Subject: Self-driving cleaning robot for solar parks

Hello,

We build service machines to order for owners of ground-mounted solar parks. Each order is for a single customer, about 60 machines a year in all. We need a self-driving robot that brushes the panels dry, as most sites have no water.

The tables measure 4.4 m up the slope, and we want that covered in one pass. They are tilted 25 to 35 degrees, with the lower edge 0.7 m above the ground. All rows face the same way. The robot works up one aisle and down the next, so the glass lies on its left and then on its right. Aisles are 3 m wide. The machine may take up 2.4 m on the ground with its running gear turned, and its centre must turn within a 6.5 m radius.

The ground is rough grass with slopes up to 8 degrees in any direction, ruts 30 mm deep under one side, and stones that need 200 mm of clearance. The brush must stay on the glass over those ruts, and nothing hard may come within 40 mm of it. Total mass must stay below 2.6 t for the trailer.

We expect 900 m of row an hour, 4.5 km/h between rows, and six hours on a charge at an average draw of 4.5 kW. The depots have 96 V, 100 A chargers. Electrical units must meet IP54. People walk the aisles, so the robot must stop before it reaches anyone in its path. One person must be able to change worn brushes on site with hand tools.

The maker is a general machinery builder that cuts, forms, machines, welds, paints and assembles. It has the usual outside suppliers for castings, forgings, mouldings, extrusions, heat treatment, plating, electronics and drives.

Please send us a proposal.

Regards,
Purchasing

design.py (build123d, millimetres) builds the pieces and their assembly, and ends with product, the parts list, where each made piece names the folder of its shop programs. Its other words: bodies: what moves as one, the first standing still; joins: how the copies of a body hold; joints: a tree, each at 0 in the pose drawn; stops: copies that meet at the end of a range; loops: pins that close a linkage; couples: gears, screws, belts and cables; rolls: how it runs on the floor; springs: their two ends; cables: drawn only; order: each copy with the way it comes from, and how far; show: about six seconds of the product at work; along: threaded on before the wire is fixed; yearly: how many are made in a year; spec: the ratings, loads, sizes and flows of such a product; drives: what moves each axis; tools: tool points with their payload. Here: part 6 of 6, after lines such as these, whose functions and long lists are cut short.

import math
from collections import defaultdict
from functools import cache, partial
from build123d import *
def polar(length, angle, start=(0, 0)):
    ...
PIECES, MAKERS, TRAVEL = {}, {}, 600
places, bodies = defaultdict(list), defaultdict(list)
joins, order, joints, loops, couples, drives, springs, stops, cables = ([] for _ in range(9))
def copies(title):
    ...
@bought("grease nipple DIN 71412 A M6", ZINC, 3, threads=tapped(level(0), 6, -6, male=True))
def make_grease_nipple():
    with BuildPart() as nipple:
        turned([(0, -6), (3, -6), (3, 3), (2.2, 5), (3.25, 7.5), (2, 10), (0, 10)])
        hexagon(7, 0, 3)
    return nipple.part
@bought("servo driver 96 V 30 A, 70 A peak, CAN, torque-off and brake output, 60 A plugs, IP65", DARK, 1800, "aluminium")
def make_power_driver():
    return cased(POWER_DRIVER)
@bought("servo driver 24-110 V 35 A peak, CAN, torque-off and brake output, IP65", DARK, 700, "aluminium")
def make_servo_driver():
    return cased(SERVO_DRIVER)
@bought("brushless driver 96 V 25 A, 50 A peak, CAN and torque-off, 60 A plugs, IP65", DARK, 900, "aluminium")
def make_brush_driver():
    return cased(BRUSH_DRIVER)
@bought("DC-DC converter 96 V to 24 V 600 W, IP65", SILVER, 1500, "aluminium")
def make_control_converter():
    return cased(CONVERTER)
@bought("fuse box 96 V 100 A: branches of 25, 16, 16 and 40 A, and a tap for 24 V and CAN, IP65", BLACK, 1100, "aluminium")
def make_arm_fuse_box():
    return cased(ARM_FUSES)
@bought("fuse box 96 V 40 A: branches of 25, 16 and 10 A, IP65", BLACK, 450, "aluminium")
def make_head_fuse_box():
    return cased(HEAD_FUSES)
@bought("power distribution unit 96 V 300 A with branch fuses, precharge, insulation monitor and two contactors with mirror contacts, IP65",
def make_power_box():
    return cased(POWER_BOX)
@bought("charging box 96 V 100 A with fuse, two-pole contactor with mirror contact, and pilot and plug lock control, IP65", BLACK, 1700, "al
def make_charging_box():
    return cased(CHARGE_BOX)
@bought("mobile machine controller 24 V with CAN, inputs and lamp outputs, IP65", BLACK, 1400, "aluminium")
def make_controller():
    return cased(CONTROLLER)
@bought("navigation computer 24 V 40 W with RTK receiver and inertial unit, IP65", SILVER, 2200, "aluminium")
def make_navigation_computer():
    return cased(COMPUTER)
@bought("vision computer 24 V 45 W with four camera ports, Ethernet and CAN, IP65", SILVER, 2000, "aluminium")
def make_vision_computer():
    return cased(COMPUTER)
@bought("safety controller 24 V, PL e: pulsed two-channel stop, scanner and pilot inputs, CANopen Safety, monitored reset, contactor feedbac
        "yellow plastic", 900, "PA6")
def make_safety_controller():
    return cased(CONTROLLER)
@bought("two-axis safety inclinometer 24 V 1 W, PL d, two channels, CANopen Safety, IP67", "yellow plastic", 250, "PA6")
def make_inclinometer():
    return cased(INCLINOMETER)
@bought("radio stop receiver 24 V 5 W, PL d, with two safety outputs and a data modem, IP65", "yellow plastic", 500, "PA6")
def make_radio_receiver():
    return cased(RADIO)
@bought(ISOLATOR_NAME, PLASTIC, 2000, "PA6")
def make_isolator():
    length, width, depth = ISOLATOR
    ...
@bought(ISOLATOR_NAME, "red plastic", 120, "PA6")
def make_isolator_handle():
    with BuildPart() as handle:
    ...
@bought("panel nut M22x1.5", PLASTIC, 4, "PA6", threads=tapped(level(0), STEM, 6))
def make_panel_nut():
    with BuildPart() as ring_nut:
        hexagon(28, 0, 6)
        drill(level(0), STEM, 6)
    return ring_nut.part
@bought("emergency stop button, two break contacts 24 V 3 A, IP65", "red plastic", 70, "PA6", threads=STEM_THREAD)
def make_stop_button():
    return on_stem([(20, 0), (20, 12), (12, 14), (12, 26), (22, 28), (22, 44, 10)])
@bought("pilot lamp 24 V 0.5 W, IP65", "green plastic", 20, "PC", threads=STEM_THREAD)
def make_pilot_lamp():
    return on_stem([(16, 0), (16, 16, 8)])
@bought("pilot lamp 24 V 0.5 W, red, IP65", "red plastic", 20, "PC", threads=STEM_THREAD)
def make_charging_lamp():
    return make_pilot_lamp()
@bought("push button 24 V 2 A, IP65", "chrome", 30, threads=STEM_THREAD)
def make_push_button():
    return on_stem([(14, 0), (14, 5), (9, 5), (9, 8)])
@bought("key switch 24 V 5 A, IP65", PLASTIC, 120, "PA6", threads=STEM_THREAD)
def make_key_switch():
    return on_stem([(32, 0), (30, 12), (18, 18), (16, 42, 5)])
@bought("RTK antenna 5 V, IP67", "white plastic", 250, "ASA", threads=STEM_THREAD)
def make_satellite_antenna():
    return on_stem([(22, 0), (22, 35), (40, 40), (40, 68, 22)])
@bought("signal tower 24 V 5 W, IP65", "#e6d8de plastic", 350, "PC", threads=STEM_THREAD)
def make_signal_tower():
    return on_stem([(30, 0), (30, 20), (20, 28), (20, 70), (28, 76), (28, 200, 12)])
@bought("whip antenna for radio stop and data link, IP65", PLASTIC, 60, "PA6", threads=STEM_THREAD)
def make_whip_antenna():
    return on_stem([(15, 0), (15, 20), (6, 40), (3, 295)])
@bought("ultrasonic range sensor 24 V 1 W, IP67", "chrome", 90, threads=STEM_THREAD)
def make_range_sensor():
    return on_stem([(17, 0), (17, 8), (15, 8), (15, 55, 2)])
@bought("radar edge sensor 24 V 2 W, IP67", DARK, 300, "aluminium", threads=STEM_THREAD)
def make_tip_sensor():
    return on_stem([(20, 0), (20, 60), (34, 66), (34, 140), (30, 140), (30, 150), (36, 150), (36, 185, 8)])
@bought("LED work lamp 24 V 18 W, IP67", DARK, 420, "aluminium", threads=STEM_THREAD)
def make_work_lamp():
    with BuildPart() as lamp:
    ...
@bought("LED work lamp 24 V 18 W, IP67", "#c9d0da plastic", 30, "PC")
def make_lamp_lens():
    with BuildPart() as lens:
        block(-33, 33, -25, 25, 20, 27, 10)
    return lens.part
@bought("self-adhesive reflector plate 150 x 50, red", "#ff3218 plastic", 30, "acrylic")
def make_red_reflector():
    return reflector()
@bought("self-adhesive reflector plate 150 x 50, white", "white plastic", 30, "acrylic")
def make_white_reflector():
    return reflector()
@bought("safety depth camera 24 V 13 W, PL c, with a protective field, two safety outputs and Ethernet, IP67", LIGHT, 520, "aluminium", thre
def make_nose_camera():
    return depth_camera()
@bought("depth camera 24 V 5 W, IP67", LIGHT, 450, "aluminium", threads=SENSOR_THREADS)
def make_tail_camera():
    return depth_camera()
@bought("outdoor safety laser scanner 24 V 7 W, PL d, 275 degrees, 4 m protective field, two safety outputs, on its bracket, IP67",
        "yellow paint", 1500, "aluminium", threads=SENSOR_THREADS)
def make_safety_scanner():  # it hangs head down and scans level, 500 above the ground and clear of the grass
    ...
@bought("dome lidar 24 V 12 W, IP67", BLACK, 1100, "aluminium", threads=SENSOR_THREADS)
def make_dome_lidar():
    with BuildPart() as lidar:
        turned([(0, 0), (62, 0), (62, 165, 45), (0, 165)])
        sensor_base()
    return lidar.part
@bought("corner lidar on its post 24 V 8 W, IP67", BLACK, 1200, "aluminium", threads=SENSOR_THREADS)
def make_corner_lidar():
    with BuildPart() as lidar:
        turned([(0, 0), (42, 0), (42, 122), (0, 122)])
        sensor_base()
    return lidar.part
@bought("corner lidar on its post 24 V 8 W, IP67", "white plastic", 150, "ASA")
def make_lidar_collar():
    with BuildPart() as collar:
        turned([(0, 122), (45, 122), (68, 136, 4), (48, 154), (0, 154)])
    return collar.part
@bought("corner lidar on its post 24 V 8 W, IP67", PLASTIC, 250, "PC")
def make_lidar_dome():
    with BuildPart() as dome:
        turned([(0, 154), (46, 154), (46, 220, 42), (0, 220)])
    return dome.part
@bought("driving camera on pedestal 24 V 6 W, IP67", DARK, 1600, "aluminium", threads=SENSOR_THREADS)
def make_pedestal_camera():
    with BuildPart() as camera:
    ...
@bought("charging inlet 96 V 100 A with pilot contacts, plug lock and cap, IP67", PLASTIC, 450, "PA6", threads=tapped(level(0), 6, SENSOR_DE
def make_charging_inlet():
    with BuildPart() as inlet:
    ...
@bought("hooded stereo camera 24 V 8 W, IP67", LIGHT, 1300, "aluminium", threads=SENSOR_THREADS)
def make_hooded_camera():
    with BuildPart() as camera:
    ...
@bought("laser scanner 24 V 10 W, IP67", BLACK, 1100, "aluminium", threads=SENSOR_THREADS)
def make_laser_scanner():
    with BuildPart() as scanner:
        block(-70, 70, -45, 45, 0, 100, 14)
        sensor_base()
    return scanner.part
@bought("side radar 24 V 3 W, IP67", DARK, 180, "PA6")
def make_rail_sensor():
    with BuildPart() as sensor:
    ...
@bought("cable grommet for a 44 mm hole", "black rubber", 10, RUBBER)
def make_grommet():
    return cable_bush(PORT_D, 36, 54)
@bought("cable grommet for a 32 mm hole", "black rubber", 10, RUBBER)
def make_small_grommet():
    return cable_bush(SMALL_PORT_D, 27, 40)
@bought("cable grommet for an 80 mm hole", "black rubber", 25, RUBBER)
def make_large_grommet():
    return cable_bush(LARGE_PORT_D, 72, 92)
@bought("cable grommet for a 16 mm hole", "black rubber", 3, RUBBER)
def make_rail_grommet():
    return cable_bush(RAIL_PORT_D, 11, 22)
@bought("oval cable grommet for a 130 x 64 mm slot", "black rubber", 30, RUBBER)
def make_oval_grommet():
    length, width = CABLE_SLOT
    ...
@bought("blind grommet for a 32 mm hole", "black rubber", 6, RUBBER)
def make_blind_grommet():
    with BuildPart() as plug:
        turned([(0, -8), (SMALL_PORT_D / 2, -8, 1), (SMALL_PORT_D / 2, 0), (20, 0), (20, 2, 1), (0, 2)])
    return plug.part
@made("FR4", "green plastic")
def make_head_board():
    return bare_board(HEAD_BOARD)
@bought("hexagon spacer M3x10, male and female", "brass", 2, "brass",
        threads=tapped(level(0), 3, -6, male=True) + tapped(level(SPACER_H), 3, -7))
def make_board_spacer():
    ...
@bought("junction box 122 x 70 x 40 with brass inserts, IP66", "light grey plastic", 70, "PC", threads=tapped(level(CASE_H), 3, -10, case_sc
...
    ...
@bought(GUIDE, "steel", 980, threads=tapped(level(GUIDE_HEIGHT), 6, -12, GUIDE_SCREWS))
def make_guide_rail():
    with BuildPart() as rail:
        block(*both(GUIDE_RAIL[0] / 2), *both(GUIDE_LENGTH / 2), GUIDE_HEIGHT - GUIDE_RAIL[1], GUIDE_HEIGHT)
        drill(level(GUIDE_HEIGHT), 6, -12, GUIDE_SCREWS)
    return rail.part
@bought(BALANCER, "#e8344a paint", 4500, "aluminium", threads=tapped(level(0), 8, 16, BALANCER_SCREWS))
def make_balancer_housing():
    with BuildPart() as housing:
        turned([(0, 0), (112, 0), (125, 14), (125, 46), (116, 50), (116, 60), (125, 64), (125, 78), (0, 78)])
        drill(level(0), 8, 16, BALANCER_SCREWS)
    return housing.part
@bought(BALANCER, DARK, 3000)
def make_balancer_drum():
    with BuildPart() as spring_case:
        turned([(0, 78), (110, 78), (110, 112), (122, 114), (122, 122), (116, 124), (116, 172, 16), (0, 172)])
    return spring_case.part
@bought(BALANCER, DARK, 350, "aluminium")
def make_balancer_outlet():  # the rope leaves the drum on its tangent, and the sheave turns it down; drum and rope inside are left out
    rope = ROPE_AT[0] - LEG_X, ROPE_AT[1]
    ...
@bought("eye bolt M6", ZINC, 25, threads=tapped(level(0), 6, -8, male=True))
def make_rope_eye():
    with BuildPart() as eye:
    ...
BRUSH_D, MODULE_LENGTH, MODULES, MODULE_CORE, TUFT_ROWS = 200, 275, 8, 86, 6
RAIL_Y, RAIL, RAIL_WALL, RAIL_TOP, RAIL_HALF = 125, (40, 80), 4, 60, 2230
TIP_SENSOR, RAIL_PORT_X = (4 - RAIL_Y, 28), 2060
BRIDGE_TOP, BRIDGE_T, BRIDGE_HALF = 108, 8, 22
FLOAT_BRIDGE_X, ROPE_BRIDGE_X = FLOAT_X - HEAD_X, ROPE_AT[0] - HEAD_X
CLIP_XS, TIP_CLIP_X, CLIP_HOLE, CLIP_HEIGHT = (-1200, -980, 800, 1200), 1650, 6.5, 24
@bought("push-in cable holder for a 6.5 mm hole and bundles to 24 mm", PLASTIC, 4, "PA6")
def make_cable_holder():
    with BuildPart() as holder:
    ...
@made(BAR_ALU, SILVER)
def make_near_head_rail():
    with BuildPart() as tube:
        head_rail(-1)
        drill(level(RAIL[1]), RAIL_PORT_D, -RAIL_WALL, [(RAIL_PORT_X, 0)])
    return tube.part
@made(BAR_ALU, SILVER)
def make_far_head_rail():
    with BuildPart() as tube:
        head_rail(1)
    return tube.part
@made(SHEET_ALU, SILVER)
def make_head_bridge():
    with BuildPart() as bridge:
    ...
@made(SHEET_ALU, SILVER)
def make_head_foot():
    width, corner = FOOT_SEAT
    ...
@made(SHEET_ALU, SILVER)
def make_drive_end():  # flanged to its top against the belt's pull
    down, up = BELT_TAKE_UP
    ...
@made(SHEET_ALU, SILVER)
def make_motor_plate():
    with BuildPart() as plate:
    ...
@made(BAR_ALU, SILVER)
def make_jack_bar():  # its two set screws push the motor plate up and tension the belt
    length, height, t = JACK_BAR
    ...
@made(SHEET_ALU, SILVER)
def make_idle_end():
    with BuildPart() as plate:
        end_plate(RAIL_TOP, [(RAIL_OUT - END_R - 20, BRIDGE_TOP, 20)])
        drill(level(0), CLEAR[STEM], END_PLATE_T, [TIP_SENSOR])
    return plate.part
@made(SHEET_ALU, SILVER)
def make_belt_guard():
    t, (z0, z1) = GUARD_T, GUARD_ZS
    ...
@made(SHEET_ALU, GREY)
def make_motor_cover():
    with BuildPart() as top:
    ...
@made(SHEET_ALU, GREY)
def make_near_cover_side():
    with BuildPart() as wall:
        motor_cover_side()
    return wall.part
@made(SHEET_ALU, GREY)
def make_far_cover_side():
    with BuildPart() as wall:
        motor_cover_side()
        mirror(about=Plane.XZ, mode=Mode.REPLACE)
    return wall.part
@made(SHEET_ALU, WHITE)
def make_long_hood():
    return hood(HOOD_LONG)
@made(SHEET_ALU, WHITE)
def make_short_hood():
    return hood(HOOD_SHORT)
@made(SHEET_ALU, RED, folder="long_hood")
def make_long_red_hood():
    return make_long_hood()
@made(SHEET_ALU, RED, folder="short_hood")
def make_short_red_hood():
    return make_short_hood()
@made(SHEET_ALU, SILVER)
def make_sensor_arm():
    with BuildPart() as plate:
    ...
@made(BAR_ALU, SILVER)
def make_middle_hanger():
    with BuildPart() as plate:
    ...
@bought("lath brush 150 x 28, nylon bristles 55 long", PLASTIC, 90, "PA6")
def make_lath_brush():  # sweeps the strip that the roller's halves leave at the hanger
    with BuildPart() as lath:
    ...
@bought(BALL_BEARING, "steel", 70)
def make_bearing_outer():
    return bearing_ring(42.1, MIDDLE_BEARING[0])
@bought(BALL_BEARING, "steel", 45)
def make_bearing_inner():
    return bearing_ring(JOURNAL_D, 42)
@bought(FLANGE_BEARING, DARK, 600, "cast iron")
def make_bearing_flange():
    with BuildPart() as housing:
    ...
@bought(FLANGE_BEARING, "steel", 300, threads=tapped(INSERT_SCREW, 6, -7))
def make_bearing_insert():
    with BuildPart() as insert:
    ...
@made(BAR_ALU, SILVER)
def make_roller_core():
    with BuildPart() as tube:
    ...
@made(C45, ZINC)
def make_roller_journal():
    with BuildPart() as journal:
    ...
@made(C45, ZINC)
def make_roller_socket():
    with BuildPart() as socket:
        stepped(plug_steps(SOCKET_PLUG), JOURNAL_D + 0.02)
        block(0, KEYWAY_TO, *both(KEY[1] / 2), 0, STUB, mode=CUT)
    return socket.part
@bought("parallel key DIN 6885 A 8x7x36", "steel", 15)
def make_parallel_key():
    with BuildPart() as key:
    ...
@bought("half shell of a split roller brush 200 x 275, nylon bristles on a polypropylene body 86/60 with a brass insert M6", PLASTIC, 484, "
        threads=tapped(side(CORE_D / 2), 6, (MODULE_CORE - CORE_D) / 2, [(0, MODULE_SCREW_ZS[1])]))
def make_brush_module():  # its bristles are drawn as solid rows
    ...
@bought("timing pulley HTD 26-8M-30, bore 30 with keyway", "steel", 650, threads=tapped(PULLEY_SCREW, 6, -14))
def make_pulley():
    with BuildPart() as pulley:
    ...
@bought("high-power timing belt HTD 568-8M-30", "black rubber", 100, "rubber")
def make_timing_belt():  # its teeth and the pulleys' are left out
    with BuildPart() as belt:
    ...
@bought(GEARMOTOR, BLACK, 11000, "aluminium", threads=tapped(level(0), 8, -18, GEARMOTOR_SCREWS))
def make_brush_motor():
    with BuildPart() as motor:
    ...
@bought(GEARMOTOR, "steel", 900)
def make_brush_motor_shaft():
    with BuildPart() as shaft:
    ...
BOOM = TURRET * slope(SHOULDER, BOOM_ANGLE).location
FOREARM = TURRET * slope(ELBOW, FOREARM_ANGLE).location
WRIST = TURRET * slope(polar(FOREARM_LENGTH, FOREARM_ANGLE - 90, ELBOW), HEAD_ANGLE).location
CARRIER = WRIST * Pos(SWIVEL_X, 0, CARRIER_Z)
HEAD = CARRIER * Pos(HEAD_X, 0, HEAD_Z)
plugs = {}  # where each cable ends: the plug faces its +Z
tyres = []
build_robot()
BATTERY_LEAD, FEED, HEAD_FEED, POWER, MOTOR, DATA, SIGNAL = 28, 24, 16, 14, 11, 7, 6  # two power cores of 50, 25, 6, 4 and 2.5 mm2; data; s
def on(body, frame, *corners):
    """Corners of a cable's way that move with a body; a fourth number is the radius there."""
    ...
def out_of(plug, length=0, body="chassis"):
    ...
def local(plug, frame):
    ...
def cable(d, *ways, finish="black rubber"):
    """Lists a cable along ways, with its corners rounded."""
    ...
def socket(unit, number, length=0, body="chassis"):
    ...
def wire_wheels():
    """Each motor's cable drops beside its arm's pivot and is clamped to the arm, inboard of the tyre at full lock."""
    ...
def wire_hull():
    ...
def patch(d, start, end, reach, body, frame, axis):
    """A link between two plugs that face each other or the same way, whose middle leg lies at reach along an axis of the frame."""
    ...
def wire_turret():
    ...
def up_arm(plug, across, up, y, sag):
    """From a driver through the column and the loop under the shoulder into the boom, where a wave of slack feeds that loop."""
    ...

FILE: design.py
def wire_arm():
    boom, forearm, wrist = (partial(on, body, frame) for body, frame in (("boom", BOOM), ("forearm", FOREARM), ("wrist", WRIST)))
    x, (_, plug_y, z) = ELBOW_AT[0] - 118, local(plugs["elbow motor"], BOOM)
    cable(MOTOR, up_arm(plugs["elbow"][2], 22, 4, 20, 30), boom((x, 20, z), (x, plug_y, z)), out_of(plugs["elbow motor"], body="boom"))

    def down_forearm(up, end):
        """Out of the boom's side, through its clamp and the elbow's drum into the wrist's barrel."""
        (exit_x, z), clamp_y, y = BOOM_EXIT, -BOOM_HALF - 28, FOREARM_MID - 0.8 * up
        (port_x, port_z), turn_x = polar(ELBOW_DRUM_D / 2 + 95, ELBOW_PORT[0]), CABLE_CLAMP_AT[0] + 65
        return (boom((exit_x - 80, -30, z + up), (exit_x + 80, clamp_y, z + up), (turn_x, clamp_y, z + up), (turn_x - 8 - up, y - 90, z - 57 + up))
                + forearm((port_x, y, port_z), (0, y, 0), (0, y, end - FOREARM_LENGTH)))

    (x, y, _), z = local(plugs["tilt motor"], FOREARM), 118 - FOREARM_LENGTH
    cable(MOTOR, up_arm(plugs["tilt"][2], 8, 22, 0, 0), down_forearm(-12, 128), forearm((x, y, z)), out_of(plugs["tilt motor"], body="forearm"))
    # The head's feed turns behind the barrel's cap and runs along the tilt axis, through the reducer, into the wrist box
    feed_x, _, feed_z = local(plugs["head fuses"][3], WRIST)
    cable(HEAD_FEED, up_arm(plugs["arm fuses"][4], -10, 20, -20, -30), down_forearm(12, 110), forearm((-x, y, z), (0, y, -FOREARM_LENGTH)),
          wrist((0, -5, 0), (feed_x, -5, feed_z)), socket("head fuses", 3, body="wrist"))
    for d, number, name, reach in ((POWER, 2, "brush", 5), (MOTOR, 1, "float", 17), (MOTOR, 0, "swivel", -25)):
        patch(d, plugs["head fuses"][number], plugs[name][0], reach, "wrist", WRIST, 1)


def wire_head():
    wrist, carrier, head = (partial(on, body, frame) for body, frame in (("wrist", WRIST), ("carrier", CARRIER), ("head", HEAD)))
    shaft_x, (high, low) = TOWER_X + 26, TOWER_PORT_ZS

    def into_tower(plug, y):
        x, _, z = local(plug, WRIST)
        return out_of(plug, body="wrist") + wrist((x, y, z), (shaft_x - 70, y, high), (shaft_x, y, high))

    def under_swivel(plug, y, lane):
        """Down the tower, out of it inside the circle that the carrier's box sweeps, and in a loop that turns with the carrier to a clamp under its web."""
        turn_x, flank, x, z = 185 - y, -CARRIER_HALF - 45 + y, 50 - 1.5 * y, -CARRIER_DEPTH - 36
        return (into_tower(plug, y) + wrist((shaft_x, y, low), (turn_x, y, low))
                + carrier((turn_x - SWIVEL_X, flank, low - 30 - CARRIER_Z), (-180, flank, z, 90),
                          (x, flank, z), (x, lane, CARRIER_LANE_Z), (CARRIER_CLAMPS[0][0] - 40, lane, CARRIER_LANE_Z)))

    def to_rail(way, hand, across, up, lane):
        """Out through a leg's web, and in an S that takes up the float's stroke down to the holders on a rail, outboard of the roller."""
        y, z, fold = hand * (CARRIER_LANE_Y + across), CARRIER_LANE_Z + up, way * (CARRIER_END + 200)
        return (carrier((way * (LEG_WEB_X - 40), y, z), (way * (CARRIER_END + 35), y, z), (fold, hand * (RAIL_Y + lane), z))
                + head((fold - way * 40 - HEAD_X, hand * (RAIL_Y + lane), rail_z)))

    _, _, z = local(plugs["swivel motor"], WRIST)
    cable(MOTOR, into_tower(plugs["swivel"][2], 15), wrist((shaft_x, 15, z + 90), (shaft_x, 0, z)), out_of(plugs["swivel motor"], body="wrist"))
    cable(MOTOR, under_swivel(plugs["float"][2], -24, CARRIER_LANE_Y), carrier((FLOAT_X, FLOAT_PLUG_Y, CARRIER_LANE_Z)), out_of(plugs["float motor"], body="carrier"))
    x, y, z = local(plugs["brush motor"], HEAD)
    rail_z, inner_lane = RAIL_TOP + CLIP_HEIGHT, CARRIER_LANE_Y - CLAMP_PITCH
    cable(POWER, under_swivel(plugs["brush"][2], -8, inner_lane), carrier((FLOAT_X - 50, inner_lane, CARRIER_LANE_Z)), to_rail(-1, 1, -4, 0, -4),
          head((-1330, RAIL_Y - 4, rail_z), (-1470, 88, 102), (-1600, 88, 130), (x + 90, y, z)), out_of(plugs["brush motor"], body="head"))

    def from_board(header, number, x, y, up):
        """From a header of the head board down through the carrier's web."""
        plug, (port_x, port_y) = plugs["head board"][header], CARRIER_PORTS[0]
        return out_of(plug, 46 + 8 * number, "carrier") + carrier((port_x + x, port_y + y, local(plug, CARRIER)[2] + 46 + 8 * number), (port_x + x, port_y + y, CARRIER_LANE_Z + up))

    cable(SIGNAL, under_swivel(plugs["swivel"][1], 4, -inner_lane), carrier((FLOAT_X, -inner_lane, CARRIER_LANE_Z)), from_board("bus", 5, 3, 9, 0)[::-1])
    places_in_port, places_in_clamp = ((-8, -4), (6, -2), (-7, 6), (8, 4), (0, -9)), ((0, 0), (-4, 2), (0, -12), (4, 2), (0, -5))
    for number, (plug, (x, y), (across, up)) in enumerate(zip([*plugs["range"], plugs["tip"]], places_in_port, places_in_clamp)):
        end_x, end_y, _ = local(plug, HEAD)
        way, hand, lane = math.copysign(1, end_x), math.copysign(1, end_y), 0 if number == 4 else 7
        clamped = [(x, across - CARRIER_LANE_Y, CARRIER_LANE_Z + up) for x in (CARRIER_CLAMPS[1][0] - 40, ROPE_AT[0] + 30) if way > 0]
        y_rail = hand * (RAIL_Y + lane)
        last = ((RAIL_PORT_X, y_rail, rail_z), (RAIL_PORT_X, y_rail, TIP_SENSOR[1])) if number == 4 else ((end_x - way * 120, y_rail, rail_z), (end_x - way * 60, end_y, 125), (end_x, end_y, 125))
        cable(SIGNAL, from_board(number, number, x, y, up), carrier(*clamped), to_rail(way, hand, lane + 1, 0, lane), head(*last), out_of(plug, body="head"))
    cable(4, carrier((*ROPE_AT, 0)), head((ROPE_BRIDGE_X, ROPE_AT[1], BRIDGE_TOP + BRIDGE_T + 28)), finish="steel")


for wire in (wire_wheels, wire_hull, wire_turret, wire_arm, wire_head):
    wire()

if __name__ == "__main__":
    assembly = Compound(children=[
        *copies("Grease nipple"),  # Grease nipple
        *copies("Power driver"),  # Power driver
        *copies("Servo driver"),  # Servo driver
        *copies("Brush driver"),  # Brush driver
        *copies("Control converter"),  # Control converter
        *copies("Arm fuse box"),  # Arm fuse box
        *copies("Head fuse box"),  # Head fuse box
        *copies("Power box"),  # Power box
        *copies("Charging box"),  # Charging box
        *copies("Controller"),  # Controller
        *copies("Navigation computer"),  # Navigation computer
        *copies("Vision computer"),  # Vision computer
        *copies("Safety controller"),  # Safety controller
        *copies("Inclinometer"),  # Inclinometer
        *copies("Radio receiver"),  # Radio receiver
        *copies("Isolator"),  # Isolator
        *copies("Isolator handle"),  # Isolator handle
        *copies("Panel nut"),  # Panel nut
        *copies("Stop button"),  # Stop button
        *copies("Pilot lamp"),  # Pilot lamp
        *copies("Charging lamp"),  # Charging lamp
        *copies("Push button"),  # Push button
        *copies("Key switch"),  # Key switch
        *copies("Satellite antenna"),  # Satellite antenna
        *copies("Signal tower"),  # Signal tower
        *copies("Whip antenna"),  # Whip antenna
        *copies("Range sensor"),  # Range sensor
        *copies("Tip sensor"),  # Tip sensor
        *copies("Work lamp"),  # Work lamp
        *copies("Lamp lens"),  # Lamp lens
        *copies("Red reflector"),  # Red reflector
        *copies("White reflector"),  # White reflector
        *copies("Nose camera"),  # Nose camera
        *copies("Tail camera"),  # Tail camera
        *copies("Safety scanner"),  # Safety scanner
        *copies("Dome lidar"),  # Dome lidar
        *copies("Corner lidar"),  # Corner lidar
        *copies("Lidar collar"),  # Lidar collar
        *copies("Lidar dome"),  # Lidar dome
        *copies("Pedestal camera"),  # Pedestal camera
        *copies("Charging inlet"),  # Charging inlet
        *copies("Hooded camera"),  # Hooded camera
        *copies("Laser scanner"),  # Laser scanner
        *copies("Rail sensor"),  # Rail sensor
        *copies("Grommet"),  # Grommet
        *copies("Small grommet"),  # Small grommet
        *copies("Large grommet"),  # Large grommet
        *copies("Rail grommet"),  # Rail grommet
        *copies("Oval grommet"),  # Oval grommet
        *copies("Blind grommet"),  # Blind grommet
        *copies("Head board"),  # Head board
        *copies("Board spacer"),  # Board spacer
        *copies("Head case"),  # Head case
        *copies("Head case lid"),  # Head case lid
        *copies("Large stator"),  # Large stator
        *copies("Large rotor"),  # Large rotor
        *copies("Small stator"),  # Small stator
        *copies("Small rotor"),  # Small rotor
        *copies("Large reducer"),  # Large reducer
        *copies("Large output"),  # Large output
        *copies("Large input"),  # Large input
        *copies("Small reducer"),  # Small reducer
        *copies("Small output"),  # Small output
        *copies("Small input"),  # Small input
        *copies("Steering reducer"),  # Steering reducer
        *copies("Steering output"),  # Steering output
        *copies("Steering input"),  # Steering input
        *copies("Hull side"),  # Hull side
        *copies("Cable cleat"),  # Cable cleat
        *copies("Bulkhead"),  # Bulkhead
        *copies("Axle bulkhead"),  # Axle bulkhead
        *copies("Cross beam"),  # Cross beam
        *copies("Axle beam"),  # Axle beam
        *copies("Eye boss"),  # Eye boss

        *copies("Eye brace"),  # Eye brace
        *copies("Lifting eye"),  # Lifting eye
        *copies("Sill"),  # Sill
        *copies("Ledge"),  # Ledge
        *copies("Turret seat"),  # Turret seat
        *copies("Belly plate"),  # Belly plate
        *copies("Nose panel"),  # Nose panel
        *copies("Tail panel"),  # Tail panel
        *copies("Filter mat"),  # Filter mat
        *copies("Nose recess"),  # Nose recess
        *copies("Fender skirt"),  # Fender skirt
        *copies("Battery box"),  # Battery box
        *copies("Box roof"),  # Box roof
        *copies("Door frame"),  # Door frame
        *copies("Battery door"),  # Battery door
        *copies("Slot plug"),  # Slot plug
        *copies("Roller track"),  # Roller track
        *copies("Battery"),  # Battery
        *copies("Hull fan"),  # Hull fan
        *copies("Deck hatch"),  # Deck hatch
        *copies("Hatch gasket"),  # Hatch gasket
        *copies("Nose hatch"),  # Nose hatch
        *copies("Nose gasket"),  # Nose gasket
        *copies("Nose deck"),  # Nose deck
        *copies("Front deck"),  # Front deck
        *copies("Side deck"),  # Side deck
        *copies("Rear deck"),  # Rear deck
        *copies("Wing cap"),  # Wing cap
        *copies("Deck rail"),  # Deck rail
        *copies("Tube plug"),  # Tube plug
        *copies("Rail foot"),  # Rail foot
        *copies("Front tray"),  # Front tray
        *copies("Rear tray"),  # Rear tray
        *copies("Tyre"),  # Tyre
        *copies("Rim"),  # Rim
        *copies("Wheel drive"),  # Wheel drive
        *copies("Wheel hub"),  # Wheel hub
        *copies("Pivot boss"),  # Pivot boss
        *copies("Pivot tube"),  # Pivot tube
        *copies("Strut boss"),  # Strut boss
        *copies("Pivot shaft"),  # Pivot shaft
        *copies("Pivot cap"),  # Pivot cap
        *copies("Pivot bush"),  # Pivot bush
        *copies("Pivot seal"),  # Pivot seal
        *copies("Arm hub"),  # Arm hub
        *copies("Inner cheek"),  # Inner cheek
        *copies("Outer cheek"),  # Outer cheek
        *copies("Arm web"),  # Arm web
        *copies("Arm end plate"),  # Arm end plate
        *copies("Housing foot"),  # Housing foot
        *copies("Housing tube"),  # Housing tube
        *copies("Drive flange"),  # Drive flange
        *copies("Yoke back"),  # Yoke back
        *copies("Yoke top"),  # Yoke top
        *copies("Yoke bottom"),  # Yoke bottom
        *copies("Lock stop"),  # Lock stop
        *copies("Yoke gusset"),  # Yoke gusset
        *copies("Knuckle top"),  # Knuckle top
        *copies("Knuckle bottom"),  # Knuckle bottom
        *copies("Kingpin bearing"),  # Kingpin bearing
        *copies("Kingpin"),  # Kingpin
        *copies("Strut tube"),  # Strut tube
        *copies("Strut rod"),  # Strut rod
        *copies("Strut sleeve"),  # Strut sleeve
        *copies("Strut washer"),  # Strut washer
        *copies("Strut spring"),  # Strut spring
        *copies("Front strut spring"),  # Front strut spring
        *copies("Slew housing"),  # Slew housing
        *copies("Slew ring"),  # Slew ring
        *copies("Slew worm"),  # Slew worm
        *copies("Column base"),  # Column base
        *copies("Seat grout"),  # Seat grout
        *copies("Base grout"),  # Base grout
        *copies("Near column side"),  # Near column side
        *copies("Far column side"),  # Far column side
        *copies("Column front"),  # Column front
        *copies("Column back"),  # Column back
        *copies("Column gusset"),  # Column gusset
        *copies("Trunnion pad"),  # Trunnion pad
        *copies("Trunnion pin"),  # Trunnion pin
        *copies("Shoulder boss"),  # Shoulder boss
        *copies("Shoulder pin"),  # Shoulder pin
        *copies("Shoulder keeper"),  # Shoulder keeper
        *copies("Neck cover"),  # Neck cover
        *copies("Hatch"),  # Hatch
        *copies("Hatch pull"),  # Hatch pull
        *copies("Mast bracket"),  # Mast bracket
        *copies("Sensor plate"),  # Sensor plate
        *copies("Range camera"),  # Range camera
        *copies("Cylinder barrel"),  # Cylinder barrel
        *copies("Cylinder collar"),  # Cylinder collar
        *copies("Cylinder rod"),  # Cylinder rod
        *copies("Rod bearing"),  # Rod bearing
        *copies("Cabinet shelf"),  # Cabinet shelf
        *copies("Cabinet wall"),  # Cabinet wall
        *copies("Cabinet floor"),  # Cabinet floor
        *copies("Cabinet top"),  # Cabinet top
        *copies("Cabinet sill"),  # Cabinet sill
        *copies("Cabinet roof"),  # Cabinet roof
        *copies("Cabinet door"),  # Cabinet door
        *copies("Door seal"),  # Door seal
        *copies("Hinge leaf"),  # Hinge leaf
        *copies("Hinge wing"),  # Hinge wing
        *copies("Lock body"),  # Lock body
        *copies("Lock core"),  # Lock core
        *copies("Lock cam"),  # Lock cam
        *copies("Door handle"),  # Door handle
        *copies("Mounting plate"),  # Mounting plate
        *copies("Cabinet cooler"),  # Cabinet cooler
        *copies("Conduit"),  # Conduit
        *copies("Near boom cheek"),  # Near boom cheek
        *copies("Far boom cheek"),  # Far boom cheek
        *copies("Boom top"),  # Boom top
        *copies("Boom bottom"),  # Boom bottom
        *copies("Shoulder hub"),  # Shoulder hub
        *copies("Shoulder bush"),  # Shoulder bush
        *copies("Tail boss"),  # Tail boss
        *copies("Tail pin"),  # Tail pin
        *copies("Tail keeper"),  # Tail keeper
        *copies("Cable clamp"),  # Cable clamp
        *copies("Cable boot"),  # Cable boot
        *copies("Boom drum"),  # Boom drum
        *copies("Elbow drum"),  # Elbow drum
        *copies("Wrist barrel"),  # Wrist barrel
        *copies("Motor can"),  # Motor can
        *copies("Elbow cap"),  # Elbow cap
        *copies("Wrist cap"),  # Wrist cap
        *copies("Elbow ring"),  # Elbow ring
        *copies("Wrist ring"),  # Wrist ring
        *copies("Elbow hub"),  # Elbow hub
        *copies("Forearm cheek"),  # Forearm cheek
        *copies("Forearm wall"),  # Forearm wall
        *copies("Tilt plate"),  # Tilt plate
        *copies("Wrist wrap"),  # Wrist wrap
        *copies("Wrist floor"),  # Wrist floor
        *copies("Lid frame"),  # Lid frame
        *copies("Wrist lid"),  # Wrist lid
        *copies("Tower back"),  # Tower back
        *copies("Swivel seat"),  # Swivel seat
        *copies("Tower side"),  # Tower side
        *copies("Tower cover"),  # Tower cover
        *copies("Carrier"),  # Carrier
        *copies("Carrier doubler"),  # Carrier doubler
        *copies("Guide pad"),  # Guide pad
        *copies("Leg web"),  # Leg web
        *copies("Carrier box"),  # Carrier box
        *copies("Carrier box top"),  # Carrier box top
        *copies("Float barrel"),  # Float barrel
        *copies("Float rod"),  # Float rod
        *copies("Guide carriage"),  # Guide carriage
        *copies("Guide rail"),  # Guide rail
        *copies("Balancer housing"),  # Balancer housing
        *copies("Balancer drum"),  # Balancer drum
        *copies("Balancer outlet"),  # Balancer outlet
        *copies("Rope eye"),  # Rope eye
        *copies("Cable holder"),  # Cable holder
        *copies("Near head rail"),  # Near head rail
        *copies("Far head rail"),  # Far head rail
        *copies("Head bridge"),  # Head bridge
        *copies("Head foot"),  # Head foot
        *copies("Drive end"),  # Drive end
        *copies("Motor plate"),  # Motor plate
        *copies("Jack bar"),  # Jack bar
        *copies("Idle end"),  # Idle end
        *copies("Belt guard"),  # Belt guard
        *copies("Motor cover"),  # Motor cover
        *copies("Near cover side"),  # Near cover side
        *copies("Far cover side"),  # Far cover side
        *copies("Long hood"),  # Long hood
        *copies("Short hood"),  # Short hood
        *copies("Long red hood"),  # Long red hood
        *copies("Short red hood"),  # Short red hood
        *copies("Sensor arm"),  # Sensor arm
        *copies("Middle hanger"),  # Middle hanger
        *copies("Lath brush"),  # Lath brush
        *copies("Bearing outer"),  # Bearing outer
        *copies("Bearing inner"),  # Bearing inner
        *copies("Bearing flange"),  # Bearing flange
        *copies("Bearing insert"),  # Bearing insert
        *copies("Roller core"),  # Roller core
        *copies("Roller journal"),  # Roller journal
        *copies("Roller socket"),  # Roller socket
        *copies("Parallel key"),  # Parallel key
        *copies("Brush module"),  # Brush module
        *copies("Pulley"),  # Pulley
        *copies("Timing belt"),  # Timing belt
        *copies("Brush motor"),  # Brush motor
        *copies("Brush motor shaft"),  # Brush motor shaft
        *copies("Rivet nut M6"),  # Rivet nut M6
        *copies("Set screw M8x12"),  # Set screw M8x12
        *copies("Screw M6x12"),  # Screw M6x12
        *copies("Button screw M5x16"),  # Button screw M5x16
        *copies("Lock nut M5"),  # Lock nut M5
        *copies("Rivet nut M5"),  # Rivet nut M5
        *copies("Screw M5x16"),  # Screw M5x16
        *copies("Screw M6x16"),  # Screw M6x16
        *copies("Screw M16x30"),  # Screw M16x30
        *copies("Screw M8x22"),  # Screw M8x22
        *copies("Screw M10x25"),  # Screw M10x25
        *copies("Dowel 10x28"),  # Dowel 10x28
        *copies("Screw M10x30"),  # Screw M10x30
        *copies("Screw M12x25"),  # Screw M12x25
        *copies("Screw M12x80"),  # Screw M12x80
        *copies("Screw M16x35"),  # Screw M16x35
        *copies("Screw M20x80"),  # Screw M20x80
        *copies("Nut M12"),  # Nut M12
        *copies("Screw M5x10"),  # Screw M5x10
        *copies("Screw M8x16"),  # Screw M8x16
        *copies("Screw M10x40"),  # Screw M10x40
        *copies("Button screw M6x16"),  # Button screw M6x16
        *copies("Rivet nut M8"),  # Rivet nut M8
        *copies("Screw M6x20"),  # Screw M6x20
        *copies("Screw M16x80"),  # Screw M16x80
        *copies("Screw M16x40"),  # Screw M16x40
        *copies("Button screw M6x10"),  # Button screw M6x10
        *copies("Screw M6x10"),  # Screw M6x10
        *copies("Screw M5x12"),  # Screw M5x12
        *copies("Screw M6x14"),  # Screw M6x14
        *copies("Button screw M5x8"),  # Button screw M5x8
        *copies("Button screw M6x12"),  # Button screw M6x12
        *copies("Screw M8x20"),  # Screw M8x20
        *copies("Button screw M4x8"),  # Button screw M4x8
        *copies("Button screw M8x20"),  # Button screw M8x20
        *copies("Dowel 12x32"),  # Dowel 12x32
        *copies("Screw M12x30"),  # Screw M12x30
        *copies("Button screw M5x12"),  # Button screw M5x12
        *copies("Washer M8"),  # Washer M8
        *copies("Screw M3x6"),  # Screw M3x6
        *copies("Screw M3x10"),  # Screw M3x10
        *copies("Dowel 8x24"),  # Dowel 8x24
        *copies("Screw M8x25"),  # Screw M8x25
        *copies("Screw M6x80"),  # Screw M6x80
        *copies("Screw M14x40"),  # Screw M14x40
        *copies("Lock nut M14"),  # Lock nut M14
        *copies("Set screw M6x45"),  # Set screw M6x45
        *copies("Set screw M6x8"),  # Set screw M6x8
        *copies("Set screw M6x12"),  # Set screw M6x12
        *copies("Washer M6"),  # Washer M6
        *copies("Screw M6x25"),  # Screw M6x25
    ])

product = {
    "name": "Six-wheeled solar array cleaning robot",
    "yearly": 60,

    "pieces": PIECES,
    "bodies": bodies,
    "joins": joins,
    "joints": joints,
    "stops": stops,
    "loops": loops,
    "couples": couples,
    "springs": springs,
    "drives": drives,
    # The head is drawn with its own 87 kg; the payload is what dust, ice and the bristles' push add to it.
    "tools": [{"on": "Middle hanger-1", "at": tuple((HEAD * Pos(0, 0, -BRUSH_D / 2)).position), "payload_kg": 15}],
    "rolls": {"along": [0, -1, 0], "wheels": tyres},
    # Supply rails:
    #   96 V, 300 A: two fused 200 Ah packs -> isolator on the tail -> power box: precharge, two contactors in series, branch fuses; 50 mm2 and 200 A plugs
    #     charging, 100 A, 25 mm2: nose inlet -> charging box on the front tray: fuse, two-pole contactor -> power box, ahead of the drives' contactors.
    #       The inlet's cable also carries its pilot contacts and plug lock. The safety controller reads the pilot and the mirror contact: with a plug in, it holds
    #       the drives off; it closes the charging contactor only with the plug locked and no stop pressed; the lock lets go only with that contactor seen open
    #     arm, 75 A: 100 A fuse, 25 mm2 through the slew ring's bore -> arm fuse box in the cabinet, which feeds each driver by itself
    #     head, 33 A: 40 A fuse, 6 mm2 up the arm -> head fuse box in the wrist box, which feeds each driver by itself; the packs stand behind all peaks
    #   24 V, 25 A: control converter on the front tray, fed ahead of the contactors -> controllers, computers, radio, board, lamps, sensors, brakes
    # Both poles of the 96 V float, watched by the insulation monitor; the cases are bolted to bare threads in the frame.
    # Bus cables carry a power rail with 24 V, CAN, both torque-off channels and a bonding core; motor cables carry phases, brake and encoder.
    # The four cables in the slew ring's bore and the head's feed are torsion cables, good for a full turn a metre. The slew twists its four by 180 degrees
    #   over 740 mm or more (245 a metre), the tilt twists the head's feed by 90 over 330 (275 a metre).
    # Every plug in the wheels' and the brush's circuits is of the 60 A size; the other motors' are of the 30 A size.
    #   6 wheel motors, 24 A, 45 A peak: a power driver each on the trays, fed from the power box; through the hull's side ports and a clamp on each arm
    #   2 steering servos, 5 A, 10 A peak: servo drivers on the front tray; through the front wheels' ports
    #   slew servo, 12 A, 20 A peak: servo driver on the front tray; through the rear deck
    #   shoulder cylinder, 18 A, 29 A peak: power driver in the cabinet; conduit and column; its two end switches join the motor's cable in the trunnion block
    #   elbow and tilt servos, 12 A, 17 A peak: servo drivers in the cabinet; conduit, column, shoulder loop, boom, elbow loop
    #   swivel servo, 5 A, 10 A peak, and float cylinder with its load cell, 10 A, 24 A peak: servo drivers in the wrist box; tower and swivel loop
    #   brush motor, 18 A, 42 A peak: brush driver in the wrist box; tower, swivel loop, the carrier's clamps and the head's far rail
    #   5 stop buttons and the radio stop, two channels each, and the reset button on the tail: safety controller on the rear tray. Its two cables to the
    #     power box carry the torque-off lines of all 15 drivers, the contactors' coils and their mirror contacts. A stop drops both, and the brakes close;
    #     96 V comes back only after a reset, with both contactors seen open, and through the precharge
    #   nose and tail scanners and nose camera, two safety outputs each: safety controller. Whatever enters the 1.5 m field in the way of travel stops the drives;
    #     from 1.42 m/s the robot stands within 0.8 m
    #   inclinometer on the rear tray: safety controller, which also reads the drives' encoders on CAN. On slopes over 3 degrees it draws the wrist's reach in,
    #     to 2.95 m at 7 degrees and 2.55 m at 10; on steeper ground it leaves only the moves that fold the arm. With the arm out it holds travel to 0.28 m/s
    #   fan, 6 lamps, charging lamp, key switch: vehicle controller
    #   nose, tail and pedestal cameras, 2 lidars, antenna, 6 radars: navigation computer
    #   neck cameras and scanners: vision computer in the cabinet, on Ethernet to the navigation computer; 2 whips: radio receiver beside it
    #   signal tower, door lamps and buttons: arm controller in the cabinet
    #   4 range sensors and the tip sensor: head board in the carrier's box; the carrier's clamps and the holders on the head's rails
    "cables": cables,
    "order": order,
    "show": [
        {"move": {"float": 60, "shoulder": 14, "elbow": 12, "tilt": -30}, "seconds": 1.2},
        {"move": {"slew": -35, "swivel": 35, "steering left": 15, "steering right": 15}, "seconds": 1.2},
        {"move": {"slew": 0, "swivel": 0, "steering left": 0, "steering right": 0}, "seconds": 1.0},
        {"move": {"shoulder": 0, "elbow": 0, "tilt": 0, "float": -50, "brush": 720}, "seconds": 1.2},
        {"move": {"roll": 1500, "brush": 4320, "float": 0}, "seconds": 2.4, "steady": True},
    ],
    # The IP number holds for each electric unit and board box; hull, cabinet and covers are vented and only shed rain
    "spec": {"grams": 2_400_000, "volts": 96, "watts": 4500, "run_hours": 6, "ip": 54},
}
